**Benchtop 50 kg welding positioner with chuck and torch holder**

**Who and why**
- An equipment-hire firm rents it to small fabrication shops. Users are new to it, wear gloves and treat it roughly.
- It turns pipe and flange joints under a still torch, for an even seam.

**Work**
- Carries 50 kg with the table level, and 25 kg upright with the centre of gravity 100 mm beyond the chuck's face.
- Table torque 60 N m, speed up to 5 rpm; 300 mm/min at the weld on every size.
- Holds and centres round work from 25 to 200 mm.
- Tilts to any angle from level to upright; if by hand, with under 100 N.
- Stop, or lost mains, halts the table with its rated load held, and cuts the arc.
- Runs from panel or foot, switches the welder, and can end by itself after one turn.

**Torch**
- Holds 3 kg, barrels 20 to 26 mm, and reaches the table's centre.
- Keeps its aim when the table tilts.
- Fine setting of 50 mm up and down, sideways, and along a line 35° from plumb.

**Must fit**
- Welding return of 300 A at 35% duty, never through the mains earth.
- 220 V mains, C14 inlet, IP20.
- Other chucks: three M8 on a 100 mm circle.
- A 15 mm purge-gas hose from below, through the table's centre.
- Feet within 500 x 450 mm, bolted down with M10; table face at most 450 mm above the bench.
- At most 60 kg.

**Making**
- 400 a year, at a middle price.
- Made by a small steel fabrication and machine shop. It has no budget for steel moulds or dies, and cuts only spur and helical gears.

The designer's answer:

**What the work asks of the machine**

- Speed: 300 mm/min is 300 / (π × 25) = 3.8 rpm on the smallest work and 0.5 rpm on the largest.
- Turning: 60 N m at 5 rpm is 31 W. It lets 25 kg sit 60 / (25 × 9.81) = 0.245 m off the axis when upright.
- Tilting: the tilt axis lies 99 mm under the table face and the chuck's face 38 mm above it. The work's moment is 25 × 9.81 × 0.237 = 58 N m. With housing, chuck, torch stand and torch I design for 107 N m.

**1. Two side plates, and a torch that tilts with the work**

A single post leaves the work free on three sides. But about 85 kg on the pivots, 184 mm out, would put 150 N m into one plate. Two plates 368 mm apart share it as about 420 N each. They are 4.76 mm S235 with 21 mm flanges, welded to square-tube feet.

The pivots stand 301 mm high. The chuck's levers sweep a radius of 198 mm, so they clear the bench by 103 mm when upright, and the level table face is at 400 mm.

A torch column on the bench would lose the seam at each change of tilt, so the column stands on an arm bolted to the tilting housing. The price is reach: upright, its top lies 530 mm ahead of the pivot, 323 mm past the feet.

**2. A tilt that cannot run away**

A friction lock at 60 mm radius would need 107 / (0.15 × 0.06) = 12 kN, about three times what a hand lever on M8 gives, and letting go would drop the work. I use a hand-cranked worm on a sector of a 72-tooth wheel, module 2.

- Tooth load: 107 / 0.072 = 1.49 kN.
- The lead angle is 4.1° against a friction angle of about 7°, so it locks.
- Crank: the thread takes 1.49 kN × 14 mm × tan 11.4° = 4.2 N m and the thrust face 1.9 N m. That is 55 N on the 110 mm crank; with poor grease I estimate 85 N. Full tilt takes 18 turns.
- The shop cuts no throated wheels, so the sector is helical and touches the worm over a small area. Contact stress is an estimated 1,600 N/mm² on one tooth. Both are C45 with hardened flanks. These bear about 1,200 N/mm² without end, so how many tilts they last has to be worked out, then run under load.
- The sector's key carries 107 / 0.0125 = 8.6 kN, about 200 N/mm² on its straight 14 mm.
- A 16 mm pin in the sector's arc slot stops both ends.

**3. Turning slowly, and holding without power**

Putting the table straight on a gearhead asks 60 N m of it and leaves no hole for the hose. A 90 mm frame gives 20 N m. So an 18-tooth pinion drives a 72-tooth gear: 60 / 4 = 15 N m at the gearhead before losses, and 20 / 4 = 5 rpm. The board's current limit caps the table at 76 N m.

A worm gearmotor would hold by itself, but its motor lies flat: at 114 mm long it would stick out through the wall, which is 75 mm from the shaft. The upright gearmotor runs back under load, so it is bought with a power-off brake on the armature: 0.32 × 90 × 4 = 115 N m at the table. The gearhead reaches its own rating at 80 N m, which sets the real limit.

**4. A hollow spindle on two tapered bearings**

Two 32007 bearings, back to back, have load centres about 51 mm apart. Upright work loads the upper one with 245 × 252 / 51 = 1.2 kN, a small part of its rating. The spindle's 20 mm bore passes the purge hose. Two lock nuts set the bearings.

**5. Welding current kept out of bearings and earth**

Current through the rollers would pit them. A sprung 30 mm copper-graphite brush rubs under the table instead. Its braid ends on an insulated post on the tilting arm, and a 35 mm² cable loops from there to an insulated copper bar on the right plate. The control box hangs on phenolic spacers 24 mm long, so the mains earth does not touch the frame.

The bearings still join the work to the frame, and bare feet would pass its current to an earthed bench. So the feet stand on phenolic pads 6 mm thick. Their M10 bolts pass through phenolic bushes, whose 4 mm rims keep the heads, on 20 mm washers, off the steel.

**6. A chuck for gloved hands**

A key chuck loses its key on hire. Two levers that stay on the chuck turn a scroll of 9 mm pitch. 200 N at 198 mm gives 40 N m, or 40 / (3 × 0.075 × tan 9.6°) = about 1 kN a jaw. The jaws take 20 to 130 mm; reversed, with a hex key, 114 to 224 mm. Fully open, each slider closes on one scroll tooth only.

**7. Placing the torch**

- A 40 x 40 mm aluminium column stands 251 mm behind the table axis. The levers pass its corners with 25 mm to spare. A gloved hand needs about 100 mm, and the table would squeeze it with 76 / 0.198 = 380 N. Folding the levers in would not cure it, since the jaws, wide open, reach 149 mm and leave only 74 mm. So a guard round the column, below the torch slide, must stop the table at a hand's touch. That need is missed. To be worked out are a touch edge that yields within the 25 mm, its lead past the column's swing and the tilt into the Stop circuit, and how far the levers run on: at 5 rpm their tips move at 2π × 198 × 5 / 60 = 104 mm/s.
- Coarse setting is by column swing and 225 mm of height, both clamped by levers.
- A ball rail leaning 35° moves the torch 60 mm along that slope, by an M8 screw.
- Two racks of module 1 give 80 mm sideways and 95 mm up and down, at 44 mm a knob turn.
- Phenolic V shells insulate the torch.

One M8 lever holds the column's swing. Upright, with the torch fully out and swung sideways, 30 N × 0.27 m = 8 N m tries to turn it, plus the holder's own weight. One lever is quick to set, but a slip would swing the hot torch down on a hand. So a 6 mm pin with a knob, screwed down through a block on the column, also enters the plate. It stands 36 mm off the column's axis, where the torch alone puts 8 / 0.036 = 222 N on it. Its holes are 15° apart, and the one at 60° serves the table's centre. Six turns lift it, but nothing stops it there: after 21.5 / 1.25 = 17 turns it leaves its block, and could be lost on hire. A wire tether with a swivel must tie its knob to the block, and is still to be drawn. Its 0.2 mm of play is 0.2 × 251 / 36 = 1.4 mm at the torch, so the lever must still clamp. The pin needs a test, and in gloves, since its knob stands only 2 mm off the column.

**8. Controls that strangers cannot miswire**

Motor, trigger and pedal plugs have 4, 3 and 2 pins. Stop opens all four relays: motor, brake coil and welder trigger drop out together. A timer, set to the time of one turn, ends the run. The motor's cable hangs in a loop for the full tilt.

**How the shop makes it**

- Plates, housing, pan, guard and box: laser cut from stock sheet, then folded or, for the guard, rolled, with inner bends of at least the sheet's thickness. Bores that set an axis are cut after folding or welding.
- Chuck body and bearing tube: sand-cast iron, since 400 a year pays for a pattern but not a die. Their seats, and the chuck's slots and pads, are machined.
- Cross block: investment-cast A356, because its bores cross at odd angles. The wax needs only a soft mould.
- Table gear, its pinion, worm and sector: C45, turned or milled, toothed, then hardened on the teeth.
- Torch clamp's halves and link: milled 6061-T6.
- Column's pin: turned from free-cutting steel; its block: milled S235.
- Feet's pads and bushes: phenolic, sawn from 6 mm sheet and turned from rod.
- Bought: gearmotor with brake, bearings, seal, rail, clamping levers, brush, supply, switches, timer and pedal.
- The column and the thin case and cover need their edges brushed by hand.

**Assembly and service**

1. Weld the frames, housing, arm, guard and the torch slide's two brackets; paint; bond the pads and bushes to the feet.
2. Build the housing on the bench: bearing tube, gearmotor, spindle with gear, guard, brush, pan, stub shafts, sector.
3. Screw the tie rods to the left frame, set the housing in, and close with the right frame.
4. Lift the worm and its blocks into mesh from below; dowel and screw them; fit the crank.
5. Hang the wired box; fit table, chuck, arm, column with its pin, and torch holder.

The motor's carbons unscrew at its front and back, below the housing. The return brush has 6 mm of wear and is reached by lifting off chuck and table.

**Check against the brief**

- 50 kg level, 25 kg upright: to be tested. Bearings have ample room, 1.2 kN on a rating of about 40 kN; the flex of the 4.76 mm deck is unproved.
- 60 N m: not shown. The torque fits, 15 N m plus losses on a 20 N m gearhead, but the pinion also pushes the gearhead's shaft sideways with 15 / (0.018 × cos 20°) = 890 N, 24 mm out. The supplier must confirm that load, or the shaft needs an outer bearing. 5 rpm: met, 20 / 4.
- Steady 0.5 rpm: to be tested.
- Work 25 to 200 mm: met, 20 to 224 mm. How true it centres, and its grip on 25 kg upright: to be tested.
- Tilt range: met, 0 to 90°. Hand force: to be tested, 55 to 85 N estimated.
- Load held without power: to be tested; 80 N m by the sums above, set by the gearhead. The motor's supplier must confirm the brake, and the worm needs a shake test.
- Arc cut, foot control, one-turn stop: to be tested on the first board.
- Torch 3 kg: to be tested at the column's foot. Barrels: met, 20 to 26 mm.
- Table centre: met, barely; the clamp reaches 252 mm from the column against 251, and the leaning slide adds up to 16 mm. The sideways slide is then near its end: at the pin's 60° hole it stands at 69 of its 80 mm, with the leaning slide 32 mm down.
- Aim kept in tilt: to be tested; the stand tilts with the table, but the column must not shift within its pin's play. Fine setting: met in travel, 95, 80 and 60 mm, though at the table's centre little is left sideways.
- 300 A: to be tested for heat; 300 / 6.1 cm² = 49 A/cm² on the brush. Kept off the mains earth: met at the control box. To be tested on an earthed bench: the bearings join the work to the frame, but 6 mm of phenolic parts the feet from the bench, and (15 - 11) / 2 = 2 mm parts them from their bolts.
- 220 V, C14: met. IP20: met; vents are 3 mm wide, and openings must stay under 12.5 mm.
- M8 on 100 mm: met. Purge hose: met, 20 mm bore.
- Feet: met, 427 x 374 mm, with 11 mm bores in their bushes. Table face: met, 400 mm.
- Mass: to be weighed; 44 kg budgeted, and the parts add up nearer 51.
- Price: not costed; parts and shop hours have to be priced at 400 a year.

The model that follows still lacks the guard round the column and the pin's tether. I won't release it for hire until both are drawn in, and until guard, column pin and insulated feet are all tested, since each guards someone from harm.

design.py (build123d, millimetres) builds the pieces and their assembly, and ends with product, the parts list, where each made piece names the folder of its shop programs. Its other words: bodies: what moves as one, the first standing still; joins: how the copies of a body hold; joints: a tree, each at 0 in the pose drawn; stops: copies that meet at the end of a range; couples: gears, screws, belts and cables; springs: their two ends; cables: drawn only; order: each copy with the way it comes from, and how far; show: about six seconds of the product at work; carries: the load of its use; yearly: how many are made in a year; spec: the ratings, loads, sizes and flows of such a product; drives: what moves each axis; tools: tool points with their payload. Part 1 of 4:

FILE: design.py
"""Benchtop 50 kg welding positioner: tilting turntable, lever chuck, torch stand and control box."""
from functools import cache
from math import acos, asin, atan, cos, degrees, hypot, pi, radians, sin, sqrt, tan

from build123d import *


X, Y, Z = Vector(1, 0, 0), Vector(0, 1, 0), Vector(0, 0, 1)
PITCH = {3: 0.5, 4: 0.7, 5: 0.8, 6: 1.0, 8: 1.25, 12: 1.75}
CLEAR = {3: 3.4, 4: 4.5, 5: 5.5, 6: 6.6, 8: 9.0}
RUN, PRESS, RACE_PRESS = 0.05, 0.08, 0.04  # on the diameter: play of a running fit, grip on a bush, grip on a bearing's cup
THIN, SKIN, TAB_T, STRIP, PLATE, FLAT, SLAB, STOP_T = 1.21, 1.52, 3.04, 3.42, 4.76, 6.35, 9.53, 15.88  # inch stock

# ---- frame
FRAME_X, SPAN = -11, 368
LEFT_X, RIGHT_X = FRAME_X - SPAN / 2, FRAME_X + SPAN / 2  # inner faces of the side plates
PIVOT_Z = 301
TUBE, TUBE_WALL, TUBE_R = 38.1, 3, 4  # 1 1/2 inch square tube
FOOT_Y, FOOT_LENGTH, ANCHOR_D, ANCHOR_IN = -20, 374, 11, 16  # M10 anchor bolts
FOOT_PAD_T, FOOT_BUSH_D, FOOT_RIM_D, FOOT_RIM_T = 6, 15, 26, 4  # phenolic under the feet and round their bolts
FLANGE, SIDE_FRONT, SIDE_REAR, FRONT_TOP, HEAD_R = 21, -54, 100, -23, 41
ROD_D, ROD_Z, ROD_YS = 15.875, 75, (-32, 76)
JOURNAL, BUSH_D, BOSS_D, BOSS_T, BOSS_HOLE, BOSS_CIRCLE, BOSS_SINK = 25, 32, 68, 10, 40, 27, 4.6
BOSS_LENGTH, BOSS_SINK_D, DISC_D, DISC_T = 14.5, 8, 72, 6
END_PLAY, FLOAT = 0.3, 1  # the left pivot locates the housing, and the right one floats
PIVOT_PLAY = 0.15  # the journals bear 0.6 degrees of weld pull in their bushes
TERMINAL_YS, TERMINAL_Z, TERMINAL_H, LUG_T, RETURN_BAR_W = (75, 10), 175, 22, 3, 25  # copper bar for the welder's return clamp
CLIP_X, CLIP_Z, CLIP_LEAN, CLIP_REACH, CLIP_T, RETURN_D = 15, 286, 50, 13, 1.6, 11  # the return cable's clip on the rear flange

# ---- tilt drive
MODULE, WHEEL_TEETH, WORM_D, WORM_X, WHEEL_W, BACKLASH = 2, 72, 28, 141, 25, 0.16
WORM_LEAD, LEAD_ANGLE = pi * MODULE, degrees(atan(MODULE / WORM_D))
WORM_Z = PIVOT_Z - (MODULE * WHEEL_TEETH + WORM_D) / 2
WORM_HALF, WORM_JOURNAL, WORM_BUSH_D, BUSH_LIP = 19, 18, 26, 2
BLOCK_Y, BLOCK_T, BLOCK_H, BLOCK_NOSE, BLOCK_SCREW_IN, BLOCK_SCREW_Z = 30, 20, 35, 18, 7, 10
THRUST_T, THRUST_PLAY = 50, 0.15
DOWEL_D, DOWEL_L, DOWEL_HOLE = 5, 14, 11  # dowels set the worm's line and its centre distance
SECTOR_FROM, SECTOR_TO, SECTOR_HUB, TILT = -100, 50, 20, 90
STOP_R, STOP_ANGLE, STOP_D, STOP_NOSE, STOP_PRESS = 52, 35, 16, 15, 0.06  # stop pin in an arc slot of the sector
CRANK_Y, CRANK_R, CRANK_ANGLE, CRANK_SQUARE, CRANK_WASHER_T = 150, 110, -30, 12, 3  # crank behind the housing

# ---- tilt housing
HOUSING_LEFT, HOUSING_RIGHT, HOUSING_W, DECK_Z, WALL_Z, PAN_Z, PAN_TOP = -172, 122, 150, 340, 285, 262, 290
MOUNT_X, MOUNT_ZS, ARM_ZS = 63, (296, 325), (298, 322)
WELD_NUT_PILOT, WELD_NUT_H = 10.5, 6.5  # DIN 929 M8
PAN_SCREW_Y, PAN_NOTCH, STUB_T, STUB_D, STUB_SPIGOT, STUB_CIRCLE = 45, 18, 6.5, 64, 20, 24
UNDER_DECK, SECTOR_KEY_Z = DECK_Z - PLATE, WORM_X - HOUSING_RIGHT + 1

# ---- table drive
GEAR_TEETH, PINION_TEETH, GEAR_Z, GEAR_W = 72, 18, 350, 18
PINION_X, SHAFT_OFFSET = -MODULE * (GEAR_TEETH + PINION_TEETH) / 2, 18
MOTOR_X, MOTOR_D, GEARHEAD, MOTOR_CIRCLE = PINION_X - SHAFT_OFFSET, 80, 90, 52
GROMMET_Z, GROMMET_R = 192, 43.5
BRAKE_D, BRAKE_L, BRAKE_SEAT = 40, 14, 5  # the gearmotor's holding brake, in a seat of its end cap
GEARHEAD_Z, CAP_Z, MOTOR_END_Z, MOTOR_SHAFT, MOTOR_SHAFT_L, PINION_SEAT = 268, 184, 154, 15, 38, 6
SPINDLE_D, SPINDLE_BORE, SPINDLE_END_Z, HUB_Z, HUB_D, TABLE_SPIGOT = 35, 20, 265.5, 376, 88, 40
RACE_D, RACE_T, CUP_T, LOWER_RACE_Z, SEAL_D, SEAL_T, NUT_T = 62, 18, 14, 283, 48, 8, 8  # 32007 bearings, KM7 nuts
TUBE_SPIGOT, TUBE_CIRCLE, TUBE_FLANGE_T, TUBE_TOP = 72, 45, 12, 348.5
GEAR_KEY_Z, KEY_L, WEB_HOLE, WEB_CIRCLE = 362, 22, 24, 46
SHOE_X, SHOE_Y, SHOE_D, SHOE_L, SHOE_POCKET, FERRULE_D, FERRULE_Z, FERRULE_R = 95, 44, 30, 26, 7, 10, -20, 28
HOLDER_D, HOLDER_H, HOLDER_FLOOR, HOLDER_SPIGOT, HOLDER_SLOT, HOLDER_SLOT_Z, HOLDER_ANGLE = 42, 44, 4, 15, 11, 17, 110

# ---- table and guard
TABLE_D, TABLE_T, TABLE_Z, TABLE_CIRCLE = 320, 12, 400, 30
REGISTER_D, REGISTER_DEPTH = 86, 3
GUARD_R, GUARD_NOSE, GUARD_H, TAB_L, TAB_W, TAB_HOLE = 76, 43, 46, 17, 16, 9.5
TAB_XS = (PINION_X - GUARD_NOSE - SKIN, GUARD_R + SKIN)

# ---- chuck, heights above the table; 80 bore, three M8 on a 100 circle
CHUCK_D, CHUCK_BORE, CHUCK_CIRCLE, RIM_Z, FACE_Z, PAD_Z, PAD_W, BOLT_SEAT, BOLT_SINK_D = 200, 80, 50, 10, 32, 38, 48, 24, 14
JAW_ANGLES, BOLT_ANGLES, LEVER_ANGLES = (270, 30, 150), (90, 210, 330), (-11, 169)
TEE_Z, TEE_TOP, TEE_W, NECK_W = 18, 27, 20, 14
SCROLL_HUB, HUB_PLAY, SCROLL_D, SCROLL_Z, RIB_TOP = 116, 0.15, 184, 3.5, 21.5
SCROLL_PITCH, RIB_W, RIB_START, RIB_SIXTHS, TOOTH_W, TOOTH_L = 9, 4.1, 61.5, 18, 4.3, 12
RETAINER_D, RETAINER_CIRCLE = 130, 50
LEVER_FROM, LEVER_TO, LEVER_W, LEVER_Z, LEVER_HOLES = 67, 198, 22, 1, (74, 86)
JAW_R, JAW_MIN, JAW_MAX, JAW_L, JAW_W, JAW_STEP, JAW_LOW, JAW_HIGH = 22, 10, 65, 84, 18, 37, 8, 28
JAW_HOLES, SLIDER_FROM = (48, 68), 6

# ---- torch stand
COLUMN, COLUMN_Y, COLUMN_TOP, COLUMN_LIP, SLOT_FLOOR, SLOT_NUT_L = 40, 251, 831, 4, 7.5, 20  # 40 x 40 profile, 8 mm slots
ARM_Z, ARM_END, ARM_LAP, ARM_POST = sum(ARM_ZS) / 2, 18, 52, (-40, 253)  # arm from housing to column, and the return cable's post on it
ARM_L, COLUMN_Z = COLUMN_Y - ARM_END - HOUSING_W / 2 - FLAT, ARM_Z + TUBE / 2 + SLAB
COLUMN_SEAT_D, COLUMN_STUD, COLUMN_TAP = 58, 32, 26  # the column swings on its clamp lever's stud, and brings the torch over the table's axis
PIN_R, PIN_ANGLE, PIN_STEP, PIN_D, PIN_IN, PIN_KNOB_D, PIN_KNOB_H = 36, 63, 15, 6, 7, 20, 16  # a screwed pin locks the column to its plate in steps
PIN_BLOCK_XS, PIN_BLOCK_D, PIN_BLOCK_ZS = (-12, 28), 20, (0.5, 22.5)  # its block, on the column's rear face
PIN_THREAD, PIN_TURN = PIN_BLOCK_ZS[1] - 1, (PIN_IN + 0.5) * 360 / PITCH[8]
BAR_Z, LEAN, BAR_LOWEST, BAR_HIGHEST = 659, 35, 540, 765
BRACKET_W, BRACKET_TOP, BRACKET_END, BRACKET_LIP = 76, 62, -128, 73
CHEEK_W, CHEEK_ZS, CHEEK_END, CHEEK_STUD = 34, (-14, 26), 12, 16  # two levers clamp the bracket's cheek behind the column
RAIL_W, RAIL_H, RAIL_TOP, RAIL_L, RAIL_HOLES, RAIL_SINK = 20, 17.5, 45, 168, (22, -38, -98), 8.5  # HGR20 rail
CAR_W, CAR_H, CAR_L, CAR_GAP, CAR_SEAL, CAR_HOLES, CAR_TAP = 44, 30, 77.5, 4.6, 2.5, (16, 18), 6  # HGH20CA carriage
SADDLE_W, SADDLE_TOP, SADDLE_END, SADDLE_LIP = 66, 39, -35, 34
FEED_X, FEED_Y, FEED_L, FEED_HOLE, SLIDE_DOWN, SLIDE_STOP_Y = -59.5, 24, 82, 8.2, 59, 16.5  # feed screw's knob behind the flange
SOCKET_D, SOCKET_L, SOCKET_SCREWS = 37, 51, (16, 36)
SOCKET_SPIGOT, SOCKET_SPIGOT_L, SOCKET_THROAT = 30, 2, 20  # the socket is welded from behind, down in the saddle's hole
BAR_D, BAR_L, CROSS_X, CROSS_TRAVEL, RACK_TURN = 25, 205, -143, 80, 30
SMALL_TEETH, SMALL_SHIFT, SMALL_HALF, BAR_PITCH_LINE, ROD_PITCH_LINE = 14, 0.25, 6, 11.5, 10  # module 1
SMALL_REACH = SMALL_TEETH / 2 + SMALL_SHIFT
SLEEVE_D, SLEEVE_FROM, SLEEVE_L, KNOB_SHAFT, KNOB_FLAT, SMALL_L = 17, 8, 31, 10, 4, 52
BARREL_D, BARREL_FROM, BARREL_TO, GEARBOX_D = 40, -22, 30, 25
LIFT_Y, LIFT_D, LIFT_BARREL, LIFT_FROM, LIFT_TO, LIFT_PINION_X, LIFT_PINION_Z = -34, 17, 28, -14, 48, 3, 25
EAR_Y, EAR_Z, EAR_D, EAR_HALF, SLIT_W = -51, 42.5, 11, 12, 7.5
SLIT_Z, CROSS_SLIT, CROSS_SLIT_Y = 36, 2, LIFT_Y + 5  # a cross slit frees the clamp collar from the pinion's boss, and takes the boss's crown with it
LOCK_X, LOCK_ANGLE, LOCK_SEAT, LOCK_HUB, LOCK_ARM, HANDLE_L = 22, 16, 25, 15, 44, 60
SWIVEL_Z, ROD_BELOW, ROD_ABOVE, HEAD_FROM, HEAD_TO, LINING_T = -38, 12, 192, -11, 19, 1.5
RACK_W, RACK_FROM, RACK_SCREWS, ROD_SINKS = 6.35, 27, (33, 175), (3.8, 1)
LINK_D, LINK_T, LINK_Y, LINK_L, CLAMP_X, CLAMP_Z = 30, 9, -48, 24, -5, 22
STEM_D, STEM_COLLAR, CLAMP_W, CLAMP_BORE, CLAMP_BACK, CLAMP_HINGE, CLAMP_SCREW_Z, CLAMP_LUG = 14, 17, 30, 30, 25, -33, 30, 9
TORCH_D, LINER_VEE, LINER_W, LINER_L = 21, 120, 26, 33  # the clamp stands as shut on this barrel, and takes 20 to 26

# ---- control box, from its lower right front corner
BOX_W, BOX_L, BOX_H, BOX_Y, BOX_Z, SPACER_L = 100, 242, 183, -155, 117, 24
SPACERS = [(y, z) for y in (127, 215) for z in (16, 135)]
FRONT_IN, REAR_IN, PANEL_LIP, PANEL_SCREW_Y, PANEL_SCREW_ZS = 4, 1, 18, 10, (30, 150)
LID_SCREWS = [(-12, 41), (-12, 222)]
ROW_ZS, COLUMN_PITCH, KNOB_Z, TIMER_Z, DIAL_D, DIAL_T, POT_HOLE = (155, 113), 25, 80, 39, 33, 0.91, 9.2
BUTTONS = [(-COLUMN_PITCH, ROW_ZS[0]), (0, ROW_ZS[1]), (0, ROW_ZS[0])]  # stop, jog, start
TOGGLES = [(COLUMN_PITCH, ROW_ZS[0]), (-COLUMN_PITCH, ROW_ZS[1]), (COLUMN_PITCH, ROW_ZS[1])]  # power, mode, direction
SOCKETS, INLET, INLET_SCREW, BREAKER = [(-25, 160), (0, 160), (25, 160)], (10, 122), 20, (-17, 70)  # motor, trigger, pedal
BOARD_Y, BOARD_Z, BOARD_L, BOARD_W, BOARD_HOLE_IN, BOARD_GAP, BOARD_T = 148, 127, 130, 100, 4.5, 10, 1.6
BOARD_HOLES = [(u * (BOARD_L / 2 - BOARD_HOLE_IN), v * (BOARD_W / 2 - BOARD_HOLE_IN)) for u in (-1, 1) for v in (-1, 1)]
HEADERS = {"supply": (57, 19), "motor": (-43, 19), "pot": (-52, 6), "panel": (26, -44), "direction": (5, -44),
           "timer": (-10, -44), "pedal": (-20, -44), "trigger": (-59, -26)}  # pin 1 of the board's keyed headers, to the front and down from its middle; no two are alike
SUPPLY_PITCH, PANEL_PITCH, PANEL_PINS = 5, 2.5, {"mode": 1, "jog": 3, "start": 5, "stop": 7}  # JST NV and XH; each switch's first pin in the panel's plug
SUPPLY_X, SUPPLY_Y, SUPPLY_SCREWS = -77, 78, (22, 139)
EARTH_X, EARTH_YS, EARTH_Z, COVER_EARTH_Y = -35, (185, 150, 115), 85, 55  # earth studs
PEDAL_X, PEDAL_Y = -51, 68


# ---------------------------------------------------------------- sketches and holes
def polar(r, angle):
    return r * cos(radians(angle)), r * sin(radians(angle))


def at(origin, up=Z, across=None):
    """A place whose z points along up."""
    return Plane(origin, x_dir=across, z_dir=up).location


def outline(points, plane=Plane.XY, corner=fillet):
    """A polygon; a third number rounds (or chamfers) that corner."""
    with BuildSketch() as sketch:
        with BuildLine():
            Polyline(*[p[:2] for p in points], close=True)
        make_face()
        for p in points:
            if len(p) > 2:
                corner(sketch.vertices().sort_by_distance((p[0], p[1], 0))[0], p[2])
    face = sketch.sketch.face()
    return plane * (face if face.normal_at().Z > 0 else -face)


def half(points):
    """The half section (radius, height, chamfer) of a round piece."""
    return outline(points, Plane.XZ, chamfer)


def folded(points, t, plane=Plane.XY, radius=None):
    """The section of a sheet t thick, folded square to the left of its outer line; the inner radius is t unless given."""
    r = radius or t
    ways = [(Vector(*b) - Vector(*a)).normalized() for a, b in zip(points, points[1:])]
    lefts = [Vector(-w.Y, w.X) * t for w in ways]
    inner = [Vector(*p) + s for p, s in zip(points, [lefts[0], *[a + b for a, b in zip(lefts, lefts[1:])], lefts[-1]])]
    inner = [(p.X, p.Y) for p in reversed(inner)]
    return outline([points[0], *[(*p, r + t) for p in points[1:-1]], points[-1], inner[0], *[(*p, r) for p in inner[1:-1]], inner[-1]], plane)


def rod(start, way, d, length, mode=Mode.ADD):
    with Locations(at(start, way)):
        Cylinder(d / 2, length, align=(Align.CENTER, Align.CENTER, Align.MIN), mode=mode)


def block(xs, ys, zs, mode=Mode.ADD):
    with Locations((sum(xs) / 2, sum(ys) / 2, sum(zs) / 2)):
        Box(abs(xs[1] - xs[0]), abs(ys[1] - ys[0]), abs(zs[1] - zs[0]), mode=mode)


def hole(mouth, way, d, depth):
    rod(mouth, way, d, depth, Mode.SUBTRACT)


def blind_thread(mouth, way, d, depth):
    hole(mouth, way, d, depth)
    hole(mouth, way, round(d - PITCH[d] + 0.01, 1), depth + 2 * PITCH[d])


def countersunk(mouth, way, d, depth):
    """Clearance hole with the seat of an ISO 10642 head."""
    with Locations(at(mouth, -Vector(way))):
        CounterSinkHole(CLEAR[d] / 2, 1.12 * d, depth, counter_sink_angle=90)


def keyseat(middle, out, along, length, width, depth=10):
    """A round-ended slot whose floor lies at middle."""
    with BuildSketch(Plane(middle, x_dir=along, z_dir=out)) as slot:
        SlotOverall(length, width)
    extrude(slot.sketch, depth, mode=Mode.SUBTRACT)


def gear(module, teeth, shift=0.0, backlash=0.0, plane=Plane.XY, turn=0.0):
    """Involute teeth, 20 degrees, with a tooth on +x."""
    pitch = module * teeth / 2
    base, tip, root = pitch * cos(radians(20)), pitch + module * (1 + shift), pitch - module * (1.25 - shift)
    involute = lambda r: degrees(tan(a := acos(min(base / r, 1))) - a)
    side = lambda r: degrees((module * (pi / 2 + 2 * shift * tan(radians(20))) - backlash) / (2 * pitch)) + involute(pitch) - involute(r)
    low, edges = max(base, root), []
    flank = (low, (2 * low + tip) / 3, tip)
    for k in range(teeth):
        a, step = turn + 360 * k / teeth, 360 / teeth
        edges += [Edge.make_three_point_arc(*[polar(r, a + s * side(r)) for r in flank]) for s in (-1, 1)]
        edges += [Edge.make_line(polar(root, a + s * side(low)), polar(low, a + s * side(low))) for s in (-1, 1) if low > root]
        edges.append(Edge.make_three_point_arc(polar(tip, a - side(tip)), polar(tip, a), polar(tip, a + side(tip))))
        edges.append(Edge.make_three_point_arc(polar(root, a + side(low)), polar(root, a + step / 2), polar(root, a + step - side(low))))
    return plane * Face(Wire(edges))


def rack_gaps(pitch_line, gaps, width):
    """Cuts module 1 gaps on the +x side at the given heights."""
    flank = lambda h: pi / 4 + 0.05 + h * tan(radians(20))
    cuts = [outline([(pitch_line - 1.25, z - flank(-1.25)), (pitch_line + 1.5, z - flank(1.5)), (pitch_line + 1.5, z + flank(1.5)), (pitch_line - 1.25, z + flank(-1.25))], Plane.XZ) for z in gaps]
    extrude(cuts, width, both=True, mode=Mode.SUBTRACT)


def square_tube(plane):
    with BuildSketch(plane) as section:
        RectangleRounded(TUBE, TUBE, TUBE_R)
        RectangleRounded(TUBE - 2 * TUBE_WALL, TUBE - 2 * TUBE_WALL, TUBE_R - TUBE_WALL, mode=Mode.SUBTRACT)
    return section.sketch


CROSS4 = (45, 135, 225, 315)


# ---------------------------------------------------------------- frame
@cache
def make_foot():
    end = FOOT_LENGTH / 2
    with BuildPart() as foot:
        extrude(square_tube(Plane.XZ), end, both=True)
        extrude(outline([(-end, -TUBE / 2), (end, -TUBE / 2), (end - TUBE, TUBE / 2), (TUBE - end, TUBE / 2)], Plane.YZ), TUBE, both=True, mode=Mode.INTERSECT)
        for s in (-1, 1):
            hole((0, s * (end - ANCHOR_IN), -TUBE / 2), Z, FOOT_BUSH_D, TUBE_WALL)
    return foot.part


@cache
def make_foot_pad():
    """It insulates the foot from the bench; z = 0 is its top."""
    end = FOOT_LENGTH / 2
    with BuildPart() as pad:
        block((-TUBE / 2, TUBE / 2), (-end, end), (-FOOT_PAD_T, 0))
        for s in (-1, 1):
            hole((0, s * (end - ANCHOR_IN), -FOOT_PAD_T), Z, FOOT_BUSH_D, FOOT_PAD_T)
    return pad.part


@cache
def make_foot_bush():
    """It insulates the foot from its bolt; z = 0 is the underside of its rim."""
    r, bore, low = (FOOT_BUSH_D - RUN) / 2, ANCHOR_D / 2, 0.5 - TUBE_WALL - FOOT_PAD_T
    with BuildPart() as bush:
        revolve(half([(bore, low), (r, low, 0.5), (r, 0), (FOOT_RIM_D / 2, 0), (FOOT_RIM_D / 2, FOOT_RIM_T, 0.5), (bore, FOOT_RIM_T)]), Axis.Z)
    return bush.part


def side_plate(s, boss_hole):
    """What both side plates share: the pivot is the origin, and the flanges point to s * x."""
    bottom = FOOT_PAD_T + TUBE - PIVOT_Z
    path = [(FLANGE, SIDE_REAR), (0, SIDE_REAR), (0, SIDE_FRONT), (FLANGE, SIDE_FRONT)]
    with BuildPart() as plate:
        extrude(folded([(s * x, y) for x, y in path[::s]], PLATE, Plane.XY.offset(bottom)), HEAD_R - bottom)
        extrude(outline([(SIDE_FRONT, bottom), (SIDE_REAR, bottom), (SIDE_REAR, HEAD_R), (-HEAD_R, HEAD_R, HEAD_R), (-HEAD_R, FRONT_TOP, 2.5), (SIDE_FRONT, FRONT_TOP)], Plane.YZ), FLANGE, both=True, mode=Mode.INTERSECT)
        fillet([e for e in plate.edges().filter_by(Axis.Y) if s * e.center().X > FLANGE - 0.1 and e.center().Z > bottom + 1], 7)
        hole((0, 0, 0), s * X, boss_hole, PLATE)
        for a in CROSS4:
            hole((0, *polar(BOSS_CIRCLE, a)), s * X, 4, PLATE)
        for y in ROD_YS:
            hole((0, y, ROD_Z - PIVOT_Z), s * X, CLEAR[8], PLATE)
    return plate.part


@cache
def make_left_plate():
    with BuildPart() as plate:
        add(side_plate(-1, BOSS_HOLE + 0.3))
        for y, z in SPACERS:
            hole((0, BOX_Y + y, BOX_Z + z - PIVOT_Z), -X, CLEAR[6], PLATE)
    return plate.part


THRUST_SCREWS, STOP = (BLOCK_SCREW_IN, THRUST_T - BLOCK_SCREW_IN), polar(STOP_R, STOP_ANGLE - 90)
BLOCK_YS = (-BLOCK_Y - BLOCK_SCREW_IN, *[BLOCK_Y + y for y in THRUST_SCREWS])
BLOCK_SCREWS = [(y, WORM_Z + t * BLOCK_SCREW_Z) for y in BLOCK_YS for t in (-1, 1)]


@cache
def make_right_plate():
    with BuildPart() as plate:
        add(side_plate(1, BOSS_HOLE))
        for y, z in BLOCK_SCREWS:
            hole((0, y, z - PIVOT_Z), X, CLEAR[6], PLATE)
        hole((0, *STOP), X, STOP_D, PLATE)
        for y in BLOCK_YS:
            hole((0, y, WORM_Z - PIVOT_Z), X, DOWEL_D, PLATE)
        for y in TERMINAL_YS:
            hole((0, y, TERMINAL_Z - PIVOT_Z), X, CLEAR[8], PLATE)
        hole((CLIP_X, SIDE_REAR, CLIP_Z - PIVOT_Z), -Y, 5, PLATE)
    return plate.part


@cache
def make_return_bar():
    span = TERMINAL_YS[0] - TERMINAL_YS[1]
    with BuildPart() as bar:
        with BuildSketch(), Locations((-span / 2, 0)):
            RectangleRounded(span + RETURN_BAR_W, RETURN_BAR_W, 4)
            with GridLocations(span, 1, 2, 1):
                Circle(CLEAR[8] / 2, mode=Mode.SUBTRACT)
        extrude(amount=TAB_T)
    return bar.part


@cache
def make_tie_rod():
    with BuildPart() as tie:
        revolve(half([(0, 0), (ROD_D / 2, 0, 0.5), (ROD_D / 2, SPAN, 0.5), (0, SPAN)]), Axis.Z)
        blind_thread((0, 0, 0), Z, 8, 18)
        blind_thread((0, 0, SPAN), -Z, 8, 18)
    return tie.part


@cache
def make_pivot_boss():
    spigot = (BOSS_HOLE - RUN) / 2
    with BuildPart() as boss:
        revolve(half([(BUSH_D / 2, 0, 0.5), (BOSS_D / 2, 0, 1), (BOSS_D / 2, BOSS_T, 0.5), (spigot, BOSS_T), (spigot, BOSS_LENGTH, 0.5), (BUSH_D / 2, BOSS_LENGTH)]), Axis.Z)
        for a in CROSS4:
            hole((*polar(BOSS_CIRCLE, a), 0), Z, CLEAR[4], BOSS_T)
            hole((*polar(BOSS_CIRCLE, a), 0), Z, BOSS_SINK_D, BOSS_SINK)
    return boss.part


@cache
def make_pivot_bush():
    r, bore = (BUSH_D + PRESS) / 2, (JOURNAL + PRESS) / 2  # the bore closes as it is pressed in
    with BuildPart() as bush:
        revolve(half([(bore, 0, 0.5), (r, 0), (r, BOSS_LENGTH, 0.5), (bore, BOSS_LENGTH)]), Axis.Z)
    return bush.part


@cache
def make_pivot_disc():
    with BuildPart() as disc:
        revolve(half([(CLEAR[8] / 2, 0), (DISC_D / 2, 0, 0.5), (DISC_D / 2, DISC_T, 1.5), (CLEAR[8] / 2, DISC_T)]), Axis.Z)
    return disc.part


# ---------------------------------------------------------------- tilt drive
def worm_bracket(length, screws):
    back, h = RIGHT_X - WORM_X, BLOCK_H / 2
    with BuildPart() as bracket:
        extrude(outline([(-BLOCK_NOSE, -h, 8), (back, -h), (back, h), (-BLOCK_NOSE, h, 8)], corner=chamfer), length)
        hole((0, 0, 0), Z, WORM_BUSH_D, length)
        for z in screws:
            hole((back, 0, z), -X, DOWEL_D, DOWEL_HOLE)
            with Locations(at((back - DOWEL_HOLE, 0, z), -X)):
                Cone(DOWEL_D / 2, 0, 1.5, align=(Align.CENTER, Align.CENTER, Align.MIN), mode=Mode.SUBTRACT)  # the drill's point
            for s in (-1, 1):
                blind_thread((back, s * BLOCK_SCREW_Z, z), -X, 6, 14)
    return bracket.part


@cache
def make_worm_block():
    return worm_bracket(BLOCK_T, [BLOCK_SCREW_IN])


@cache
def make_thrust_block():
    return worm_bracket(THRUST_T, THRUST_SCREWS)


@cache
def make_worm_bush():
    r, bore = (WORM_BUSH_D + PRESS) / 2, (WORM_JOURNAL + PRESS) / 2  # the bore closes as it is pressed in
    with BuildPart() as bush:
        revolve(half([(bore, -BUSH_LIP, 0.5), (r + 2, -BUSH_LIP), (r + 2, 0), (r, 0), (r, BLOCK_T, 0.5), (bore, BLOCK_T)]), Axis.Z)
    return bush.part


CRANK_SPACER_Y = BLOCK_Y + THRUST_T + BUSH_LIP + THRUST_PLAY


@cache
def make_crank_spacer():
    bore, length = WORM_JOURNAL / 2 + 0.25, CRANK_Y - CRANK_SPACER_Y
    with BuildPart() as spacer:
        revolve(half([(bore, 0), (14, 0, 0.5), (14, length, 0.5), (bore, length)]), Axis.Z)
    return spacer.part


WORM_TIP, WORM_ROOT = WORM_D / 2 + MODULE, WORM_D / 2 - 1.25 * MODULE


def worm_gap(r):
    """Half the width of the worm's groove at a radius."""
    return (WORM_LEAD / 2 + BACKLASH) / 2 + (r - WORM_D / 2) * tan(radians(20))


@cache
def worm_blank():
    r, neck, shoulder, nose = (WORM_JOURNAL - RUN) / 2, WORM_ROOT - 0.25, BLOCK_Y - BUSH_LIP - THRUST_PLAY, BLOCK_Y + BLOCK_T
    tail, end = WORM_JOURNAL / 2 - 1, CRANK_Y + SLAB - 0.3
    with BuildPart() as blank:
        revolve(half([(0, -nose), (r, -nose, 1), (r, FLOAT - shoulder), (neck, FLOAT - shoulder), (neck, -WORM_HALF - 5), (WORM_TIP, -WORM_HALF + 2), (WORM_TIP, WORM_HALF - 2),
                      (neck, WORM_HALF + 5), (neck, shoulder), (r, shoulder), (r, CRANK_Y, 0.5), (tail, CRANK_Y), (tail, end, 0.5), (0, end)]), Axis.Z)
    return blank.part


@cache
def make_worm():
    out, end = WORM_TIP + 0.5, CRANK_Y + SLAB - 0.3
    groove = outline([(WORM_ROOT, -worm_gap(WORM_ROOT)), (out, -worm_gap(out)), (out, worm_gap(out)), (WORM_ROOT, worm_gap(WORM_ROOT))], Plane.XZ)
    one_turn = Solid.sweep(groove, Wire([Edge.make_helix(WORM_LEAD, WORM_LEAD, WORM_D / 2)]), is_frenet=True)
    with BuildPart() as worm:
        add(worm_blank(), rotation=(0, 0, 90))
        for k in range(-4, 4):
            add(Pos(0, 0, k * WORM_LEAD) * one_turn, mode=Mode.SUBTRACT)
        with BuildSketch(Plane.XY.offset(CRANK_Y)):
            Circle(WORM_JOURNAL)
            Rectangle(CRANK_SQUARE - RUN, CRANK_SQUARE - RUN, rotation=CRANK_ANGLE, mode=Mode.SUBTRACT)
        extrude(amount=SLAB, mode=Mode.SUBTRACT)
        blind_thread((0, 0, end), -Z, 6, 13)
        with Locations((0, 0, -BLOCK_Y - BLOCK_T + 1)):
            Cone(2, 0, 2, mode=Mode.SUBTRACT)  # centre hole
    return worm.part


@cache
def make_crank():
    hub, eye = 15, 11
    lean = degrees(acos((hub - eye) / CRANK_R))
    with BuildPart() as crank:
        with BuildSketch():
            Circle(hub)
            with Locations((CRANK_R, 0)):
                Circle(eye)
            x, y = polar(1, lean)
            Polygon((hub * x, -hub * y), (CRANK_R + eye * x, -eye * y), (CRANK_R + eye * x, eye * y), (hub * x, hub * y), align=None)
            Rectangle(CRANK_SQUARE, CRANK_SQUARE, mode=Mode.SUBTRACT)
        extrude(amount=SLAB)
        hole((CRANK_R, 0, 0), Z, 8, SLAB)
    return crank.part


@cache
def sector_blank():
    tip = MODULE * (WHEEL_TEETH / 2 + 1)
    reach, inset = degrees(acos(SECTOR_HUB / tip)), degrees(0.28 / STOP_R)
    with BuildPart() as blank:
        with BuildSketch():
            with BuildLine():
                ThreePointArc(polar(tip, SECTOR_FROM), polar(tip, -TILT / 2), polar(tip, SECTOR_TO))
                Line(polar(tip, SECTOR_TO), polar(SECTOR_HUB, SECTOR_TO + reach))
                ThreePointArc(polar(SECTOR_HUB, SECTOR_TO + reach), polar(SECTOR_HUB, 180), polar(SECTOR_HUB, SECTOR_FROM - reach))
                Line(polar(SECTOR_HUB, SECTOR_FROM - reach), polar(tip, SECTOR_FROM))
            make_face()
            Circle(JOURNAL / 2, mode=Mode.SUBTRACT)
            SlotArc(Edge.make_three_point_arc(*[polar(STOP_R, STOP_ANGLE + a) for a in (inset - TILT, -TILT / 2, -inset)]), STOP_D + 0.6, mode=Mode.SUBTRACT)
        extrude(amount=WHEEL_W / 2, both=True)
    return blank.part


@cache
def make_sector():
    twist = degrees(WHEEL_W / 2 * tan(radians(LEAD_ANGLE)) / (MODULE * WHEEL_TEETH / 2))
    with BuildPart() as sector:
        loft([gear(MODULE, WHEEL_TEETH, 0, BACKLASH / 2, Plane.XY.offset(s * WHEEL_W / 2), s * twist) for s in (-1, 1)], ruled=True)
        add(sector_blank(), mode=Mode.INTERSECT)
        block((0, JOURNAL / 2 + 3.3), (-4, 4), (-WHEEL_W, WHEEL_W), Mode.SUBTRACT)  # DIN 6885 keyway, 8 wide
    return sector.part


SPACER_FROM = WORM_X + WHEEL_W / 2


@cache
def make_sector_spacer():
    length = RIGHT_X - BOSS_T - FLOAT - SPACER_FROM
    with BuildPart() as spacer:
        revolve(half([(JOURNAL / 2 + 0.05, 0, 0.5), (19, 0, 0.5), (19, length, 0.5), (JOURNAL / 2 + 0.05, length)]), Axis.Z)
    return spacer.part


@cache
def make_stop_base():
    """Drawn about the pivot, with x to the rear and y up."""
    with BuildPart() as base:
        with BuildSketch():
            add(outline([(12, -61, 4), (75, -61, 6), (75, -16, 6), (12, -16)]))
            Circle(BOSS_D / 2 + 2, mode=Mode.SUBTRACT)
            fillet(vertices().filter_by(lambda v: hypot(v.X, v.Y) < BOSS_D / 2 + 3), 2)
        extrude(amount=STOP_T)
        hole((*STOP, 0), Z, STOP_D, STOP_T)
    return base.part


@cache
def make_stop_pin():
    r, seat, length = STOP_D / 2, (STOP_D + STOP_PRESS) / 2, STOP_T + PLATE
    with BuildPart() as pin:
        revolve(half([(0, -STOP_NOSE), (r, -STOP_NOSE, 1), (r, -2), (r + 2, -2), (r + 2, 0), (seat, 0), (seat, length, 1), (0, length)]), Axis.Z)
    return pin.part


# ---------------------------------------------------------------- tilt housing; its origin is where the two axes cross
MOTOR_SCREWS = [(MOTOR_X + polar(MOTOR_CIRCLE, a)[0], polar(MOTOR_CIRCLE, a)[1]) for a in CROSS4]
TAB_SCREWS = (TAB_XS[0] - TAB_HOLE, TAB_XS[1] + TAB_HOLE)
MOUNTS, ARM_SCREWS = ([(s * MOUNT_X, z) for s in (-1, 1) for z in rows] for rows in (MOUNT_ZS, ARM_ZS))
PAN_SCREWS = [(x, s * PAN_SCREW_Y) for x in (HOUSING_LEFT + SLAB / 2, HOUSING_RIGHT - SLAB / 2) for s in (-1, 1)]
PAN_HALF = HOUSING_W / 2 - PLATE - 0.6


@cache
def make_housing():
    top, low, w = DECK_Z - PIVOT_Z, WALL_Z - PIVOT_Z, HOUSING_W / 2
    with BuildPart() as housing:
        extrude(folded([(w, low), (w, top), (-w, top), (-w, low)], PLATE, Plane.YZ.offset(HOUSING_LEFT)), HOUSING_RIGHT - HOUSING_LEFT)
        hole((0, 0, top), -Z, TUBE_SPIGOT, PLATE)
        hole((PINION_X, 0, top), -Z, 35, PLATE)
        hole((SHOE_X, SHOE_Y, top), -Z, 16.5, PLATE)
        for x, y in MOTOR_SCREWS + [polar(TUBE_CIRCLE, a) for a in CROSS4]:
            hole((x, y, top), -Z, CLEAR[6], PLATE)
        for x in TAB_SCREWS:
            hole((x, 0, top), -Z, 4, PLATE)
        for x, z in MOUNTS:
            hole((x, -w, z - PIVOT_Z), Y, 8, PLATE)
        for x, z in ARM_SCREWS:
            hole((x, w, z - PIVOT_Z), -Y, WELD_NUT_PILOT, PLATE)
    return housing.part


@cache
def make_end_plate():
    wide, narrow, top, step, low = HOUSING_W / 2 - PLATE - 0.3, PAN_HALF - SKIN - 0.5, UNDER_DECK - PIVOT_Z, PAN_TOP + 1 - PIVOT_Z, PAN_Z + SKIN - PIVOT_Z
    with BuildPart() as plate:
        extrude(outline([(-narrow, low, 3), (narrow, low, 3), (narrow, step), (wide, step + 4), (wide, top, 5), (-wide, top, 5), (-wide, step + 4), (-narrow, step)]), SLAB)
        hole((0, 0, 0), Z, STUB_SPIGOT, SLAB)
        for a in CROSS4:
            hole((*polar(STUB_CIRCLE, a), 0), Z, 6, SLAB)
        for s in (-1, 1):
            blind_thread((s * PAN_SCREW_Y, low, SLAB / 2), Y, 4, 10)
    return plate.part


@cache
def make_pan():
    low, top = PAN_Z - PIVOT_Z, PAN_TOP - PIVOT_Z
    with BuildPart() as pan:
        extrude(folded([(-PAN_HALF, top), (-PAN_HALF, low), (PAN_HALF, low), (PAN_HALF, top)], SKIN, Plane.YZ.offset(HOUSING_LEFT)), HOUSING_RIGHT - HOUSING_LEFT)
        hole((MOTOR_X, 0, low), Z, MOTOR_D + 8, SKIN)
        block((HOUSING_LEFT, MOTOR_X), (-PAN_NOTCH / 2, PAN_NOTCH / 2), (low, low + SKIN), Mode.SUBTRACT)  # the motor's grommet and lead pass here
        hole((0, 0, low), Z, SPINDLE_BORE + 4, SKIN)
        for x, y in PAN_SCREWS:
            hole((x, y, low), Z, CLEAR[4], SKIN)
    return pan.part


def stub(seat_d, shoulder, length, lead_in=0):
    """A flanged stub shaft, from the housing's end face outward: a seat as far as the shoulder, then the journal."""
    r, spigot = (JOURNAL - PIVOT_PLAY) / 2, (STUB_SPIGOT - RUN) / 2
    with BuildPart() as shaft:
        revolve(half([(0, -7), (spigot, -7, 0.5), (spigot, 0), (STUB_D / 2, 0, 0.5), (STUB_D / 2, STUB_T, 0.5), (seat_d / 2, STUB_T), (seat_d / 2, shoulder), (r, shoulder + lead_in), (r, length, 1), (0, length)]), Axis.Z)
        blind_thread((0, 0, length), -Z, 8, 13)
        for a in CROSS4:
            countersunk((*polar(STUB_CIRCLE, a), STUB_T), -Z, 6, STUB_T)
    return shaft.part


@cache
def make_left_stub():
    gap = HOUSING_LEFT - LEFT_X
    with BuildPart() as shaft:
        add(stub(BUSH_D, gap - BOSS_T - END_PLAY, gap + PLATE + END_PLAY))
    return shaft.part


@cache
def make_right_stub():
    with BuildPart() as shaft:
        add(stub(JOURNAL - RUN, SPACER_FROM + 2 - HOUSING_RIGHT, RIGHT_X - HOUSING_RIGHT + PLATE + FLOAT, lead_in=1))
        keyseat((JOURNAL / 2 - 4, 0, SECTOR_KEY_Z), X, Z, KEY_L, 8)
    return shaft.part


# ---------------------------------------------------------------- table drive
@cache
def make_bearing_tube():
    """z = 0 is the face that bears under the deck."""
    low, top, race = LOWER_RACE_Z - UNDER_DECK, TUBE_TOP - UNDER_DECK, (RACE_D - RACE_PRESS) / 2
    upper, lower, spigot = DECK_Z - RACE_T - UNDER_DECK, low + RACE_T, (TUBE_SPIGOT - RUN) / 2
    with BuildPart() as tube:
        revolve(half([(race, low, 0.5), (38, low, 1), (38, -TUBE_FLANGE_T), (52, -TUBE_FLANGE_T, 0.5), (52, 0, 0.5), (spigot, 0), (spigot, top, 1),
                      (race, top, 1), (race, upper), (28, upper), (28, lower), (race, lower)]), Axis.Z)
        for a in CROSS4:
            hole((*polar(TUBE_CIRCLE, a), 0), -Z, 6, TUBE_FLANGE_T)
    return tube.part


THREAD_TOP = LOWER_RACE_Z + 1 - HUB_Z


@cache
def make_spindle():
    """z = 0 is the underside of its flange."""
    r, bore, end, face, spigot = SPINDLE_D / 2, SPINDLE_BORE / 2, SPINDLE_END_Z - HUB_Z, TABLE_Z - TABLE_T - HUB_Z, (TABLE_SPIGOT - RUN) / 2
    top = face + TABLE_T - REGISTER_DEPTH - 0.5
    with BuildPart() as spindle:
        revolve(half([(bore, end), (r, end, 1.2), (r, THREAD_TOP), (r - 1.15, THREAD_TOP), (r - 1.15, THREAD_TOP + 3.15), (r, THREAD_TOP + 3.15), (r, 0),
                      (HUB_D / 2, 0, 0.5), (HUB_D / 2, face, 0.5), (spigot, face), (spigot, top, 1), (bore, top)]), Axis.Z)
        keyseat((r - 5, 0, GEAR_KEY_Z - HUB_Z), X, Z, KEY_L, 10)
        for a in CROSS4:
            hole((*polar(TABLE_CIRCLE, a), 0), Z, 8, face)
    return spindle.part


@cache
def gear_blank():
    tip, low, top, bore = MODULE * (GEAR_TEETH / 2 + 1), DECK_Z - GEAR_Z, HUB_Z - GEAR_Z, (SPINDLE_D + RUN) / 2
    with BuildPart() as blank:
        revolve(half([(bore, low), (SEAL_D / 2, low, 1), (SEAL_D / 2, 0), (tip, 0), (tip, GEAR_W), (28, GEAR_W), (28, top, 0.5), (bore, top, 1)]), Axis.Z)
    return blank.part


@cache
def make_gear():
    with BuildPart() as wheel:
        extrude(gear(MODULE, GEAR_TEETH, 0, BACKLASH), 2 * GEAR_W, both=True)
        add(gear_blank(), mode=Mode.INTERSECT)
        block((0, SPINDLE_D / 2 + 3.3), (-5, 5), (-2 * GEAR_W, 2 * GEAR_W), Mode.SUBTRACT)  # DIN 6885 keyway, 10 wide
        with PolarLocations(WEB_CIRCLE, 6, 30):
            hole((0, 0, 0), Z, WEB_HOLE, GEAR_W)
    return wheel.part


PINION_L, PINION_FROM = MOTOR_SHAFT_L - PINION_SEAT + 0.3, GEAR_Z - 1 - UNDER_DECK - PINION_SEAT


@cache
def pinion_blank():
    tip, top, bore = MODULE * (PINION_TEETH / 2 + 1), PINION_FROM + GEAR_W + 2, (MOTOR_SHAFT + RUN) / 2
    with BuildPart() as blank:
        revolve(half([(bore, 0, 0.5), (14, 0, 0.5), (14, PINION_FROM), (tip, PINION_FROM), (tip, top), (14, top), (14, PINION_L, 0.5), (bore, PINION_L)]), Axis.Z)
    return blank.part


@cache
def make_pinion():
    with BuildPart() as wheel:
        extrude(gear(MODULE, PINION_TEETH, 0, BACKLASH), PINION_L)
        add(pinion_blank(), mode=Mode.INTERSECT)
        block((0, MOTOR_SHAFT / 2 + 2.3), (-2.5, 2.5), (0, PINION_L), Mode.SUBTRACT)  # DIN 6885 keyway, 5 wide
    return wheel.part


GUARD_TANGENT = 90 + degrees(asin((GUARD_R - GUARD_NOSE) / -PINION_X))


@cache
def make_guard():
    with BuildPart() as guard:
        with BuildSketch():
            for t, mode in ((SKIN, Mode.ADD), (0, Mode.SUBTRACT)):
                big = lambda a: polar(GUARD_R + t, a)
                small = lambda a: Vector(polar(GUARD_NOSE + t, a)) + X * PINION_X
                with BuildLine():
                    ThreePointArc(big(-GUARD_TANGENT), big(0), big(GUARD_TANGENT))
                    Line(big(GUARD_TANGENT), small(GUARD_TANGENT))
                    ThreePointArc(small(GUARD_TANGENT), small(180), small(-GUARD_TANGENT))
                    Line(small(-GUARD_TANGENT), big(-GUARD_TANGENT))
                make_face(mode=mode)
        extrude(amount=GUARD_H)
    return guard.part


@cache
def make_guard_tab():
    with BuildPart() as tab:
        extrude(outline([(0, -TAB_W / 2), (TAB_L, -TAB_W / 2, 4), (TAB_L, TAB_W / 2, 4), (0, TAB_W / 2)]), TAB_T)
        hole((TAB_HOLE, 0, 0), Z, CLEAR[4], TAB_T)
    return tab.part


@cache
def make_table():
    floor = TABLE_T - REGISTER_DEPTH
    with BuildPart() as table:
        revolve(half([(TABLE_SPIGOT / 2, 0, 0.5), (TABLE_D / 2, 0, 1), (TABLE_D / 2, TABLE_T, 1), (REGISTER_D / 2, TABLE_T, 0.3), (REGISTER_D / 2, floor), (TABLE_SPIGOT / 2, floor, 0.5)]), Axis.Z)
        for a in BOLT_ANGLES:
            hole((*polar(CHUCK_CIRCLE, a), 0), Z, 8, TABLE_T)
        for a in CROSS4:
            countersunk((*polar(TABLE_CIRCLE, a), floor), -Z, 8, floor)
    return table.part


@cache
def make_shoe_holder():
    """It guides the shoe up to 4 under the table; the ferrule of the shoe's lead rides in its slot."""
    with BuildPart() as holder:
        revolve(half([(0, -HOLDER_SPIGOT), (8, -HOLDER_SPIGOT, 1), (8, -4), (7, -4), (7, -1), (8, -1), (8, 0), (HOLDER_D / 2, 0, 0.5), (HOLDER_D / 2, HOLDER_H, 0.5), (SHOE_D / 2, HOLDER_H, 0.5),
                      (SHOE_D / 2, HOLDER_FLOOR), (0, HOLDER_FLOOR)]), Axis.Z)
        block((0, HOLDER_D), (-HOLDER_SLOT / 2, HOLDER_SLOT / 2), (HOLDER_SLOT_Z, HOLDER_H), Mode.SUBTRACT)
    return holder.part


# ---------------------------------------------------------------- lever chuck; z = 0 is the table's face
RETAINER_ANGLES = [a + 30 for a in BOLT_ANGLES]
SKIRT_D, ROOF_Z = SCROLL_D + 1, RIB_TOP + 0.2


@cache
def chuck_blank():
    hub, spigot, end = (SCROLL_HUB - HUB_PLAY) / 2, (REGISTER_D - RUN) / 2, 0.3 - REGISTER_DEPTH
    with BuildPart() as blank:
        revolve(half([(CHUCK_BORE / 2, end), (spigot, end, 0.5), (spigot, STRIP), (hub, STRIP, 0.5), (hub, RIM_Z), (CHUCK_D / 2, RIM_Z, 1), (CHUCK_D / 2, PAD_Z), (CHUCK_BORE / 2, PAD_Z, 1)]), Axis.Z)
    return blank.part


@cache
def chuck_unslotted():
    with BuildPart() as body:
        add(chuck_blank())
        with BuildSketch(Plane.XY.offset(RIM_Z)):
            Circle(SKIRT_D / 2)
            Circle((SCROLL_HUB - HUB_PLAY) / 2, mode=Mode.SUBTRACT)
        extrude(amount=ROOF_Z - RIM_Z, mode=Mode.SUBTRACT)
        with BuildSketch(Plane.XY.offset(FACE_Z)):
            Circle(CHUCK_D)
            with PolarLocations(CHUCK_D / 2, 3, JAW_ANGLES[0]):
                Rectangle(CHUCK_D, PAD_W, mode=Mode.SUBTRACT)
        extrude(amount=PAD_Z - FACE_Z, mode=Mode.SUBTRACT)
    return body.part


@cache
def make_chuck_body():
    with BuildPart() as body:
        add(chuck_unslotted())
        with PolarLocations(CHUCK_D / 2, 3, JAW_ANGLES[0]):
            block((-CHUCK_D / 2, 10), (-TEE_W / 2, TEE_W / 2), (TEE_Z, TEE_TOP), Mode.SUBTRACT)
            block((-CHUCK_D / 2, 10), (-NECK_W / 2, NECK_W / 2), (TEE_Z, PAD_Z), Mode.SUBTRACT)
        for a in BOLT_ANGLES:
            hole((*polar(CHUCK_CIRCLE, a), 0), Z, CLEAR[8], FACE_Z)
            hole((*polar(CHUCK_CIRCLE, a), BOLT_SEAT), Z, BOLT_SINK_D, FACE_Z)
        for a in RETAINER_ANGLES:
            blind_thread((*polar(RETAINER_CIRCLE, a), STRIP), Z, 4, 10.5)
    return body.part


def rib_radius(angle):
    """How far out the middle of the scroll's rib lies after that many degrees."""
    return RIB_START + SCROLL_PITCH * angle / 360


@cache
def scroll_blank():
    with BuildPart() as blank:
        revolve(half([(SCROLL_HUB / 2, SCROLL_Z, 0.5), (SCROLL_D / 2, SCROLL_Z, 0.5), (SCROLL_D / 2, RIB_TOP), (SCROLL_HUB / 2, RIB_TOP)]), Axis.Z)
    return blank.part


@cache
def make_scroll():
    flank = lambda a, s: polar(rib_radius(a) + s * RIB_W / 2, a)
    edges = [Edge.make_three_point_arc(*[flank(60 * k + a, s) for a in (0, 30, 60)]) for k in range(RIB_SIXTHS) for s in (-1, 1)]
    for a, s in ((0, -1), (60 * RIB_SIXTHS, 1)):  # round ends
        edges.append(Edge.make_three_point_arc(flank(a, -1), Vector(flank(a, 0)) + Vector(polar(RIB_W / 2, a + 90 * s)), flank(a, 1)))
    with BuildPart() as scroll:
        add(scroll_blank())
        with BuildSketch(Plane.XY.offset(TEE_Z - 0.1)):
            Circle(SCROLL_D)
            add(Face(Wire(edges)), mode=Mode.SUBTRACT)
        extrude(amount=RIB_TOP, mode=Mode.SUBTRACT)
        for a in LEVER_ANGLES:
            keyseat((*polar(LEVER_FROM + 30 - 0.1, a), LEVER_Z + FLAT), -Z, polar(1, a), 60, LEVER_W + 0.2)
            for r in LEVER_HOLES:
                blind_thread((*polar(r, a), LEVER_Z + FLAT), Z, 4, 6.8)
    return scroll.part

@cache
def make_retainer():
    with BuildPart() as ring:
        with BuildSketch():
            Circle(RETAINER_D / 2)
            Circle(REGISTER_D / 2 + 0.25, mode=Mode.SUBTRACT)
        extrude(amount=STRIP)
        for bolt, screw in zip(BOLT_ANGLES, RETAINER_ANGLES):
            keyseat((*polar(CHUCK_CIRCLE - CLEAR[8] / 2, bolt), 0), Z, polar(1, bolt), 2 * CLEAR[8], CLEAR[8])  # a notch for the bolt
            countersunk((*polar(RETAINER_CIRCLE, screw), 0), Z, 4, STRIP)
    return ring.part


@cache
def make_lever():
    with BuildPart() as lever:
        with BuildSketch():
            with Locations(((LEVER_FROM + LEVER_TO) / 2, 0)):
                SlotOverall(LEVER_TO - LEVER_FROM, LEVER_W)
        extrude(amount=FLAT)
        for r in LEVER_HOLES:
            countersunk((r, 0, 0), Z, 4, FLAT)
    return lever.part


SLIDER_TOP = PAD_Z + 0.1
SLIDER_HOLES = (*JAW_HOLES, *[JAW_L - x for x in JAW_HOLES])


def slider(number):
    """x runs outward from the jaw's nose. Each slider's teeth stand a third of a pitch on from the last one's."""
    first = (rib_radius(JAW_ANGLES[number - 1]) + SCROLL_PITCH / 2 - JAW_R - SLIDER_FROM - 3) % SCROLL_PITCH + SLIDER_FROM + 3
    teeth, curve, root = [first + SCROLL_PITCH * k for k in range(8)], 75, RIB_TOP + 0.1
    with BuildPart() as piece:
        block((SLIDER_FROM, JAW_L), (-(TEE_W - 0.1) / 2, (TEE_W - 0.1) / 2), (root, TEE_TOP - 0.1))
        block((SLIDER_FROM, JAW_L), (-(NECK_W - 0.1) / 2, (NECK_W - 0.1) / 2), (root, SLIDER_TOP))
        sag = curve - sqrt(curve ** 2 - (TOOTH_L / 2) ** 2)
        with BuildSketch(Plane.XY.offset(TEE_Z + 0.1)):
            for x in teeth:
                with BuildLine():
                    flanks = [ThreePointArc((f - sag, -TOOTH_L / 2), (f, 0), (f - sag, TOOTH_L / 2)) for f in (x - TOOTH_W / 2, x + TOOTH_W / 2)]
                    for end in (0, 1):
                        Line(flanks[0] @ end, flanks[1] @ end)
                make_face()
        extrude(amount=root - TEE_Z - 0.1)
        block((JAW_L, 2 * JAW_L), (-TEE_W, TEE_W), (0, PAD_Z), Mode.SUBTRACT)
        for x in SLIDER_HOLES:
            blind_thread((x, 0, SLIDER_TOP), -Z, 5, 10)
    return piece.part


@cache
def make_slider_1():
    return slider(1)


@cache
def make_slider_2():
    return slider(2)


@cache
def make_slider_3():
    return slider(3)


SERRATIONS, SERRATION_DEPTH, SERRATION_ANGLE = [2 + 2.5 * k for k in range(10)], 1.25, 60  # saw teeth with lands of 0.3


@cache
def make_jaw():
    w = JAW_W / 2
    with BuildPart() as jaw:
        extrude(outline([(0, -w, 6), (JAW_L, -w, 3), (JAW_L, w, 3), (0, w, 6)], corner=chamfer), JAW_LOW)
        extrude(outline([(0, -w, 6), (JAW_STEP, -w, 3), (JAW_STEP, w, 3), (0, w, 6)], corner=chamfer), JAW_HIGH)
        extrude([outline([(0, z), (SERRATION_DEPTH, z), (0, z + SERRATION_DEPTH * tan(radians(SERRATION_ANGLE)))], Plane.XZ) for z in SERRATIONS], w, both=True, mode=Mode.SUBTRACT)
        for x in JAW_HOLES:
            countersunk((x, 0, JAW_LOW), -Z, 5, JAW_LOW)
    return jaw.part


# ---------------------------------------------------------------- torch stand
@cache
def make_arm_plate():
    with BuildPart() as plate:
        with BuildSketch():
            RectangleRounded(2 * MOUNT_X + 28, 54, 5)
            with Locations((ARM_POST[0], (ARM_Z - ARM_POST[1]) / 2)):
                SlotCenterToCenter(ARM_Z - ARM_POST[1], 32, rotation=90)
            with Locations(*[(x, ARM_Z - z) for x, z in (*ARM_SCREWS, ARM_POST)]):
                Circle(CLEAR[8] / 2, mode=Mode.SUBTRACT)
        extrude(amount=FLAT)
    return plate.part


@cache
def make_arm_tube():
    with BuildPart() as tube:
        extrude(square_tube(Plane.XY), ARM_L)
    return tube.part


@cache
def make_column_plate():
    """It lies on the arm's end; the origin is on the column's axis."""
    r, front = COLUMN_SEAT_D / 2, -ARM_END - ARM_LAP
    with BuildPart() as plate:
        with BuildSketch():
            add(outline([(-r, 0), (-r, front, 5), (r, front, 5), (r, 0)]))
            Circle(PIN_R + 8)
        extrude(amount=SLAB)
        hole((0, 0, 0), Z, SWIVEL_HOLE, SLAB)
        for k in range(-7, 9):  # clear of the arm's welds
            hole((*polar(PIN_R, PIN_ANGLE + PIN_STEP * k), 0), Z, PIN_D + 0.2, SLAB)
    return plate.part


PIN_X, PIN_Y = polar(PIN_R, PIN_ANGLE)
PIN_SCREW_Z = sum(PIN_BLOCK_ZS) / 2


@cache
def make_pin_block():
    """The origin is on the column's axis, at its foot."""
    with BuildPart() as carrier:
        block(PIN_BLOCK_XS, (COLUMN / 2, COLUMN / 2 + PIN_BLOCK_D), PIN_BLOCK_ZS)
        hole((0, COLUMN / 2, PIN_SCREW_Z), Y, CLEAR[8], PIN_BLOCK_D)
        hole((PIN_X, PIN_Y, PIN_BLOCK_ZS[0]), Z, 8, PIN_BLOCK_ZS[1] - PIN_BLOCK_ZS[0])
    return carrier.part


@cache
def make_column_pin():
    """z = 0 is the underside of its knob."""
    tip, knob = -PIN_BLOCK_ZS[1] - PIN_IN, PIN_KNOB_D / 2
    with BuildPart() as pin:
        revolve(half([(0, tip), (PIN_D / 2, tip, 1), (PIN_D / 2, -PIN_THREAD), (4, -PIN_THREAD, 0.6), (4, -1), (3.2, -1), (3.2, 0), (knob, 0, 0.5), (knob, PIN_KNOB_H, 1), (0, PIN_KNOB_H)]), Axis.Z)
    return pin.part


@cache
def make_column():
    face, lip = COLUMN / 2, COLUMN / 2 - COLUMN_LIP
    slot = outline([(face + 1, -4.1), (face + 1, 4.1), (lip, 4.1), (lip, 10), (lip - 3, 10), (SLOT_FLOOR, 4.5), (SLOT_FLOOR, -4.5), (lip - 3, -10), (lip, -10), (lip, -4.1)])
    with BuildPart() as column:
        with BuildSketch():
            RectangleRounded(COLUMN, COLUMN, 2)
            Circle(3.4, mode=Mode.SUBTRACT)
            with PolarLocations(0, 4):
                add(slot, mode=Mode.SUBTRACT)
            with GridLocations(COLUMN - 9.5, COLUMN - 9.5, 2, 2):
                RectangleRounded(5.5, 5.5, 1, mode=Mode.SUBTRACT)
        extrude(amount=COLUMN_TOP - COLUMN_Z)
        hole((0, 0, 0), Z, 8, COLUMN_TAP)
    return column.part


SLIDE_STOP_Z = -(CAR_L / 2 + SLIDE_DOWN + 5)
SADDLE_X = -(FLAT + CAR_H)
WIPER_SCREWS = [(-14, s * 15.5) for s in (-1, 1)]
CAR_SCREWS = [(s * CAR_HOLES[0], t * CAR_HOLES[1]) for s in (-1, 1) for t in (-1, 1)]


def angle_plate(width, top, end, lip, t, radius=None):
    """A plate on x = 0 with a flange toward -x at its top."""
    with BuildPart() as plate:
        extrude(folded([(0, end), (0, top), (-lip, top)], t, Plane.XZ, radius), width / 2, both=True)
        fillet(plate.edges().filter_by(Axis.X).group_by(Axis.Z)[0] + plate.edges().filter_by(Axis.Z).group_by(Axis.X)[0], 5)
    return plate.part


@cache
def make_slide_bracket():
    with BuildPart() as bracket:
        add(angle_plate(BRACKET_W, BRACKET_TOP, BRACKET_END, BRACKET_LIP, FLAT, 9))
        for z in RAIL_HOLES:
            hole((0, 0, z), -X, 5, FLAT)
        hole((0, SLIDE_STOP_Y, SLIDE_STOP_Z), -X, 6, FLAT)
        hole((FEED_X, FEED_Y, BRACKET_TOP), -Z, FEED_HOLE, FLAT)
    return bracket.part


@cache
def make_bracket_cheek():
    """It stands on the bracket's back, along x = 0, and lies against the column's rear face."""
    low, top = CHEEK_ZS[0] - CHEEK_END, CHEEK_ZS[1] + CHEEK_END
    with BuildPart() as cheek:
        extrude(outline([(0, low), (CHEEK_W, low, 5), (CHEEK_W, top, 5), (0, top)]), FLAT)
        for z in CHEEK_ZS:
            hole((COLUMN / 2, z, 0), Z, CLEAR[8], FLAT)
    return cheek.part


@cache
def make_saddle():
    with BuildPart() as saddle:
        add(angle_plate(SADDLE_W, SADDLE_TOP, SADDLE_END, SADDLE_LIP, PLATE))
        for y, z in CAR_SCREWS:
            hole((0, y, z), -X, CLEAR[5], PLATE)
        hole((0, 0, 0), -X, SOCKET_SPIGOT + 0.2, PLATE)
        hole((FEED_X - SADDLE_X, FEED_Y, SADDLE_TOP), -Z, WELD_NUT_PILOT, PLATE)
    return saddle.part


@cache
def make_feed_screw():
    with BuildPart() as screw:
        revolve(half([(0, -FEED_L), (4, -FEED_L, 0.9), (4, -4), (3.1, -4), (3.1, -1.5), (4, -1.5), (4, 0), (11, 0, 0.5), (11, 10, 1), (0, 10)]), Axis.Z)
    return screw.part
